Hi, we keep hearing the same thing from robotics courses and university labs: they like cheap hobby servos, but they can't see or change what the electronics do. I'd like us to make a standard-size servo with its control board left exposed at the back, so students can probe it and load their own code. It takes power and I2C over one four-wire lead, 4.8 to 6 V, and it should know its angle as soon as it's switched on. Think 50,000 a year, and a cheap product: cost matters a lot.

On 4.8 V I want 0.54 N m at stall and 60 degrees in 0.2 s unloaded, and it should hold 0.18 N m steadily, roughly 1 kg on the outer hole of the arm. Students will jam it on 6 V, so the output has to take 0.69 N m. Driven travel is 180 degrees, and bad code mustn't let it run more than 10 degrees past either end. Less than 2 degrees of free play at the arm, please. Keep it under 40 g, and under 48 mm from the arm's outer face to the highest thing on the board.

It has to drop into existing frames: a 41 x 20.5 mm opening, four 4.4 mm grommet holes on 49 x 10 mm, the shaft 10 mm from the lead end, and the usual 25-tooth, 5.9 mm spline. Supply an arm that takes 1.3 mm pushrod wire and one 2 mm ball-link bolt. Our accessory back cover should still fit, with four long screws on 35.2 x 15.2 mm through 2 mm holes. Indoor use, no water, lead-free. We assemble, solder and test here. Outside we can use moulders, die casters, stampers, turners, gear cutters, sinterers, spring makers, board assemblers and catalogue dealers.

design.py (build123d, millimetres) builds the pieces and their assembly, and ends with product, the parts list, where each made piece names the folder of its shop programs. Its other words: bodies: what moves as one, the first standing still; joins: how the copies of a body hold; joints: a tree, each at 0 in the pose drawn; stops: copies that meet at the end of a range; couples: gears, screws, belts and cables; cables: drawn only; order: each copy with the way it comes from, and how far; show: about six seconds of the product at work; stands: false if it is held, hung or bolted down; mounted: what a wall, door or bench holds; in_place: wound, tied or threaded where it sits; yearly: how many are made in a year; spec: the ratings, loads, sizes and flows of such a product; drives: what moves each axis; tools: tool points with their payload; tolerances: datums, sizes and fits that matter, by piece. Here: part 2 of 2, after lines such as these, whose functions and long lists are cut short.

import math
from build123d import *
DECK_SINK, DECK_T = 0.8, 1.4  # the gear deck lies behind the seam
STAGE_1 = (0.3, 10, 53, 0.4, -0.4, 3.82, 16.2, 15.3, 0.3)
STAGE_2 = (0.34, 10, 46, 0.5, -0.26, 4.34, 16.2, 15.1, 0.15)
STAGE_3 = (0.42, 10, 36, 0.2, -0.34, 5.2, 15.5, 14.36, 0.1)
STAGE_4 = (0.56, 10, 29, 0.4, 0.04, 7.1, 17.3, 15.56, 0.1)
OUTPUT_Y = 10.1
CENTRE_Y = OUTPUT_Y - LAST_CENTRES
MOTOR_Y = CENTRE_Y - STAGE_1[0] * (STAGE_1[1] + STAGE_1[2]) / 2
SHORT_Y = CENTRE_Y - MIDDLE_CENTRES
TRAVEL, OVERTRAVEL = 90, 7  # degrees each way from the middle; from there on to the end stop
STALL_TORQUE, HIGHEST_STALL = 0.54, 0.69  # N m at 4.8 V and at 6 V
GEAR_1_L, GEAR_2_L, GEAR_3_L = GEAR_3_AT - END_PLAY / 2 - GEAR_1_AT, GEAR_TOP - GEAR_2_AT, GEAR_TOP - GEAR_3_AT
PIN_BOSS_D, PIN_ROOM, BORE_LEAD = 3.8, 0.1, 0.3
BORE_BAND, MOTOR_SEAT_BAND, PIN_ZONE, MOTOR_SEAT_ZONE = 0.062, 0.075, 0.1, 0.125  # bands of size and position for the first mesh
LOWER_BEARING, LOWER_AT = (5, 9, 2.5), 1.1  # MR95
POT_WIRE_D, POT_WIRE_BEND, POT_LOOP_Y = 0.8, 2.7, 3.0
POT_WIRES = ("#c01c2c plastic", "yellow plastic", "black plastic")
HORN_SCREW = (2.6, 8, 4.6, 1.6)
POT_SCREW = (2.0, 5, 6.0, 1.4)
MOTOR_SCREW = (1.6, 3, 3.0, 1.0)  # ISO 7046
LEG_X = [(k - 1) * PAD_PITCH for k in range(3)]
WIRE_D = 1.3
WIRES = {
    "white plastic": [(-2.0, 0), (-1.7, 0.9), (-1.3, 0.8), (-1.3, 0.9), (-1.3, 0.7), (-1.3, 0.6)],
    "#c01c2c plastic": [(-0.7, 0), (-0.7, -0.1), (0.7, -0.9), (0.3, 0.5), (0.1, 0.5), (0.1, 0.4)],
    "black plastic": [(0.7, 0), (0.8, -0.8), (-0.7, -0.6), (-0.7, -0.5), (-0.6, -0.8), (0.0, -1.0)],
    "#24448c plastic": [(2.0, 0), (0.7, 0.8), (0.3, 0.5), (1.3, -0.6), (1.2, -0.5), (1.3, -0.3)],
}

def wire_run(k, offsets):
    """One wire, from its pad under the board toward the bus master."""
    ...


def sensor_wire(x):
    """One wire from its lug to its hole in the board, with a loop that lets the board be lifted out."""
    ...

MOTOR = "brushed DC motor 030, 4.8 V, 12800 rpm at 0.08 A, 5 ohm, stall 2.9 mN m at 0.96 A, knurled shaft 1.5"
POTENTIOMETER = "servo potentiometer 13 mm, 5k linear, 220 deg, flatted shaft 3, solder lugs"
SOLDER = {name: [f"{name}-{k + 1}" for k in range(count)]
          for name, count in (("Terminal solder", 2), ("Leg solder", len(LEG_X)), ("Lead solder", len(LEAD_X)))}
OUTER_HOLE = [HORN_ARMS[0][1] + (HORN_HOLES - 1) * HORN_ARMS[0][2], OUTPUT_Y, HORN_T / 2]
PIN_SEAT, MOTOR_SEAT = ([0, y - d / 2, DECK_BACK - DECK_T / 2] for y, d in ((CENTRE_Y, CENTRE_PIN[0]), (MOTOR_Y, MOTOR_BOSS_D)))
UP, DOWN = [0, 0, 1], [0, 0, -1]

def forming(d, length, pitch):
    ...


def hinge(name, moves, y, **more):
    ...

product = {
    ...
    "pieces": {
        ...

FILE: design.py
        "Motor end cap": {"bought": MOTOR, "material": "PA6", "finish": "#2c2c2c plastic", "grams": 0.6},
        "Motor terminal": {"bought": MOTOR, "material": "brass", "finish": "tin"},
        "Motor shaft": {"bought": MOTOR, "material": "steel", "finish": "steel", "grams": 0.3},
        "Potentiometer": {"bought": POTENTIOMETER, "material": "steel", "finish": "zinc steel", "grams": 2.2},
        "Potentiometer shaft": {"bought": POTENTIOMETER, "material": "brass", "finish": "brass", "grams": 0.7},
        **{name: {"bought": "solder Sn96.5Ag3Cu0.5", "material": "tin", "finish": "tin"} for name in SOLDER},
        "Lead strain relief": {"bought": "neutral-cure silicone adhesive", "material": "silicone", "finish": "black rubber", "grams": 0.05},
        "Horn screw": {"bought": "thread-forming screw for plastics 2.6 x 8, pan head, cross recess", "material": "steel", "finish": "nickel",
                       "threads": forming(*HORN_SCREW[:2], 1.0)},
        "Potentiometer screw": {"bought": "thread-forming screw for plastics 2 x 5, wide pan head, cross recess", "material": "steel", "finish": "zinc steel",
                                "threads": forming(*POT_SCREW[:2], 0.8)},
        "Motor screw": {"bought": "countersunk screw M1.6 x 3, cross recess, ISO 7046, with locking patch", "material": "steel", "finish": "zinc steel",
                        "threads": [{"male": True, "d": MOTOR_SCREW[0], "pitch": 0.35, "from": [0, 0, -MOTOR_SCREW[3]], "to": [0, 0, -MOTOR_SCREW[1]]}]},
    },
    "bodies": {
        "case": ["Middle case-1"],
        "output": ["Output gear-1", "Horn-1", "Horn screw-1", "Potentiometer shaft-1", "Upper bearing inner ring-1", "Lower bearing outer ring-1"],
        "third gear": ["Third gear-1"],
        "second gear": ["Second gear-1"],
        "first gear": ["First gear-1"],
        "rotor": ["Motor shaft-1", "Motor pinion-1"],
    },
    "joins": [
        ["Gear cover-1", "Middle case-1", "press"],
        # Pins and rings are shut in between floors and shoulders; the short pin and the inner rings only slip in
        ["Centre pin-1", "Middle case-1", "press"],
        ["Upper bearing outer ring-1", "Gear cover-1", "press"],
        ["Lower bearing outer ring-1", "Output gear-1", "press"],
        ["Motor pinion-1", "Motor shaft-1", "press"],
        ["Controller board-1", "Motor terminal-1", "solder"],
        ["Controller board-1", "Motor terminal-2", "solder"],
        *[["Controller board-1", joint, "solder"] for joints in SOLDER.values() for joint in joints],
        ["Lead strain relief-1", "Controller board-1", "glue"],
    ],
    "joints": [
        hinge("output", "output", OUTPUT_Y, range=[-TRAVEL, TRAVEL]),
        hinge("third gear", "third gear", CENTRE_Y),
        hinge("second gear", "second gear", SHORT_Y),
        hinge("first gear", "first gear", CENTRE_Y),
        hinge("rotor", "rotor", MOTOR_Y),
    ],
    "stops": [{"joint": "output", "at": end, "between": ["Output gear-1", "Gear cover-1"]} for end in (-TRAVEL - OVERTRAVEL, TRAVEL + OVERTRAVEL)],
    "couples": [
        {"follows": "third gear", "drive": "output", "ratio": -STAGE_4[2] / STAGE_4[1], "between": ["Third gear-1", "Output gear-1"]},
        {"follows": "second gear", "drive": "third gear", "ratio": -STAGE_3[2] / STAGE_3[1], "between": ["Second gear-1", "Third gear-1"]},
        {"follows": "first gear", "drive": "second gear", "ratio": -STAGE_2[2] / STAGE_2[1], "between": ["First gear-1", "Second gear-1"]},
        {"follows": "rotor", "drive": "first gear", "ratio": -STAGE_1[2] / STAGE_1[1], "between": ["Motor pinion-1", "First gear-1"]},
    ],
    # At 4.8 V bridge, shunt and lead pass 0.9 A, or 2.67 mN m; 254 : 1 at an efficiency of 0.8 makes 0.54 N m without a fuse
    # The speed is the 60 degrees in 0.2 s asked for; gear drag keeps this motor below it
    # At 6 V it stalls at 1.12 A and 0.69 N m; the glass-filled teeth of the last two stages then bear about 65 MPa, and 17 at the rated load
    # The horn has about 1 degree of play
    "drives": [{"joint": "output", "by": ["Motor can-1", "Motor shaft-1"], "rated": 0.18, "peak": STALL_TORQUE, "speed": 300, "brake": False}],
    "tools": [{"on": "Horn-1", "at": OUTER_HOLE, "payload_kg": 1.0}],
    # VBAT: 4.8 to 6 V, 1.1 A at stall and sized for 2.4 A, from the bus master by the red and black wires (24 AWG) to J1; it feeds the bridge and U2
    # +5V: from the regulator U2 (about 4.6 V on a supply of 4.8), 15 mA, for the controller U1 and the potentiometer
    # Motor: driven by the bridge (low sides Q1 and Q2, high sides Q3 and Q4 behind the level shifters Q5 and Q6) over the shunt R5;
    # its two tabs are soldered in the board's slots
    # Potentiometer: read by ADC3 of U1; three wires (30 AWG) run from its lugs to the board
    # Bus: white is SDA, blue is SCL; the bus master has the pull-ups and the fuse, and cuts the supply
    # The lead is about 250 long and plugs into the bus master; only its first part is drawn
    "cables": [
        *[{"d": WIRE_D, "finish": finish, "through": wire_run(k, offsets)} for k, (finish, offsets) in enumerate(WIRES.items())],
        *[{"d": POT_WIRE_D, "finish": finish, "through": sensor_wire(x)} for x, finish in zip(LEG_X, POT_WIRES)],
    ],
    "order": [
        {"put": ["Middle case-1"]},
        {"group": "motor", "steps": [
            {"put": ["Motor can-1", "Motor end cap-1", "Motor terminal-1", "Motor terminal-2", "Motor shaft-1"]},
            {"put": ["Motor pinion-1"], "from": DOWN, "travel": 5}]},
        {"put": ["@motor"], "from": UP, "travel": 30},
        {"put": ["Motor screw-1", "Motor screw-2"], "from": DOWN, "travel": 10},
        {"put": ["Centre pin-1", "Short pin-1"], "from": DOWN, "travel": 12},
        {"put": ["First gear-1"], "from": DOWN, "travel": 14},
        {"put": ["Second gear-1"], "from": DOWN, "travel": 14},
        # Each bearing is pressed in by its outer ring, on the bench, so that no press passes through the balls
        {"group": "output", "steps": [
            {"put": ["Output gear-1"]},
            {"put": ["Lower bearing inner ring-1", "Lower bearing outer ring-1"], "from": UP, "travel": 5}]},
        {"put": ["@output"], "from": DOWN, "travel": 12},
        {"put": ["Third gear-1"], "from": DOWN, "travel": 16},
        {"group": "cover", "steps": [
            {"put": ["Gear cover-1"]},
            {"put": ["Upper bearing inner ring-1", "Upper bearing outer ring-1"], "from": UP, "travel": 14}]},
        # Teeth and pins are greased before the cover goes on; the grease is no piece
        {"put": ["@cover"], "from": DOWN, "travel": 20},
        # The output gear, in both its bearings, centres the potentiometer before the screw clamps it
        {"put": ["Potentiometer-1", "Potentiometer shaft-1"], "from": UP, "travel": 32},
        {"put": ["Potentiometer screw-1"], "from": UP, "travel": 25},
        # Lead and sensor wires are soldered, and the controller is programmed, with the board held above the case
        {"group": "board", "steps": [
            {"put": ["Controller board-1"]},
            {"put": SOLDER["Lead solder"] + SOLDER["Leg solder"], "from": UP, "travel": 3},
            {"put": ["Lead strain relief-1"], "in_place": "poured"}]},
        {"put": ["@board"], "from": UP, "travel": 6},
        {"put": SOLDER["Terminal solder"], "from": UP, "travel": 3},
        {"put": ["Horn-1"], "from": DOWN, "travel": 6},
        {"put": ["Horn screw-1"], "from": DOWN, "travel": 12},
    ],
    # The first mesh has the finest teeth: the seats of motor and centre pin, and the first gear's bore, are held close
    "tolerances": {
        "Middle case": {"datums": [[0, CENTRE_Y + PIN_BOSS_D, DECK_SINK], PIN_SEAT, [0, OUTPUT_Y + LOWER_BEARING[0] / 2, -LOWER_AT - 1]],
                        "features": [{"at": PIN_SEAT, "size": [0, BORE_BAND], "position": PIN_ZONE},
                                     {"at": MOTOR_SEAT, "size": [0, MOTOR_SEAT_BAND], "position": MOTOR_SEAT_ZONE}]},
        "First gear": {"features": [{"at": [0, 0, GEAR_1_L / 2], "size": [0, BORE_BAND]}]},
    },
    "stands": False,
    "mounted": ["Gear cover-1"],
    "show": [
        {"move": {"output": TRAVEL}, "seconds": 1.2},
        {"move": {"output": -TRAVEL}, "seconds": 2.0},
        {"move": {"output": -30}, "seconds": 0.8},
        {"move": {"output": 40}, "seconds": 1.0},
        {"move": {"output": 0}, "seconds": 1.0},
    ],
    "spec": {"grams": 35, "volts": 4.8, "loads": [
        {"joint": "output", "newton_metres": HIGHEST_STALL},
        {"on": "Horn-1", "newtons": round(1000 * HIGHEST_STALL / OUTER_HOLE[0]), "way": [0, 1, 0], "at": OUTER_HOLE}]},
}
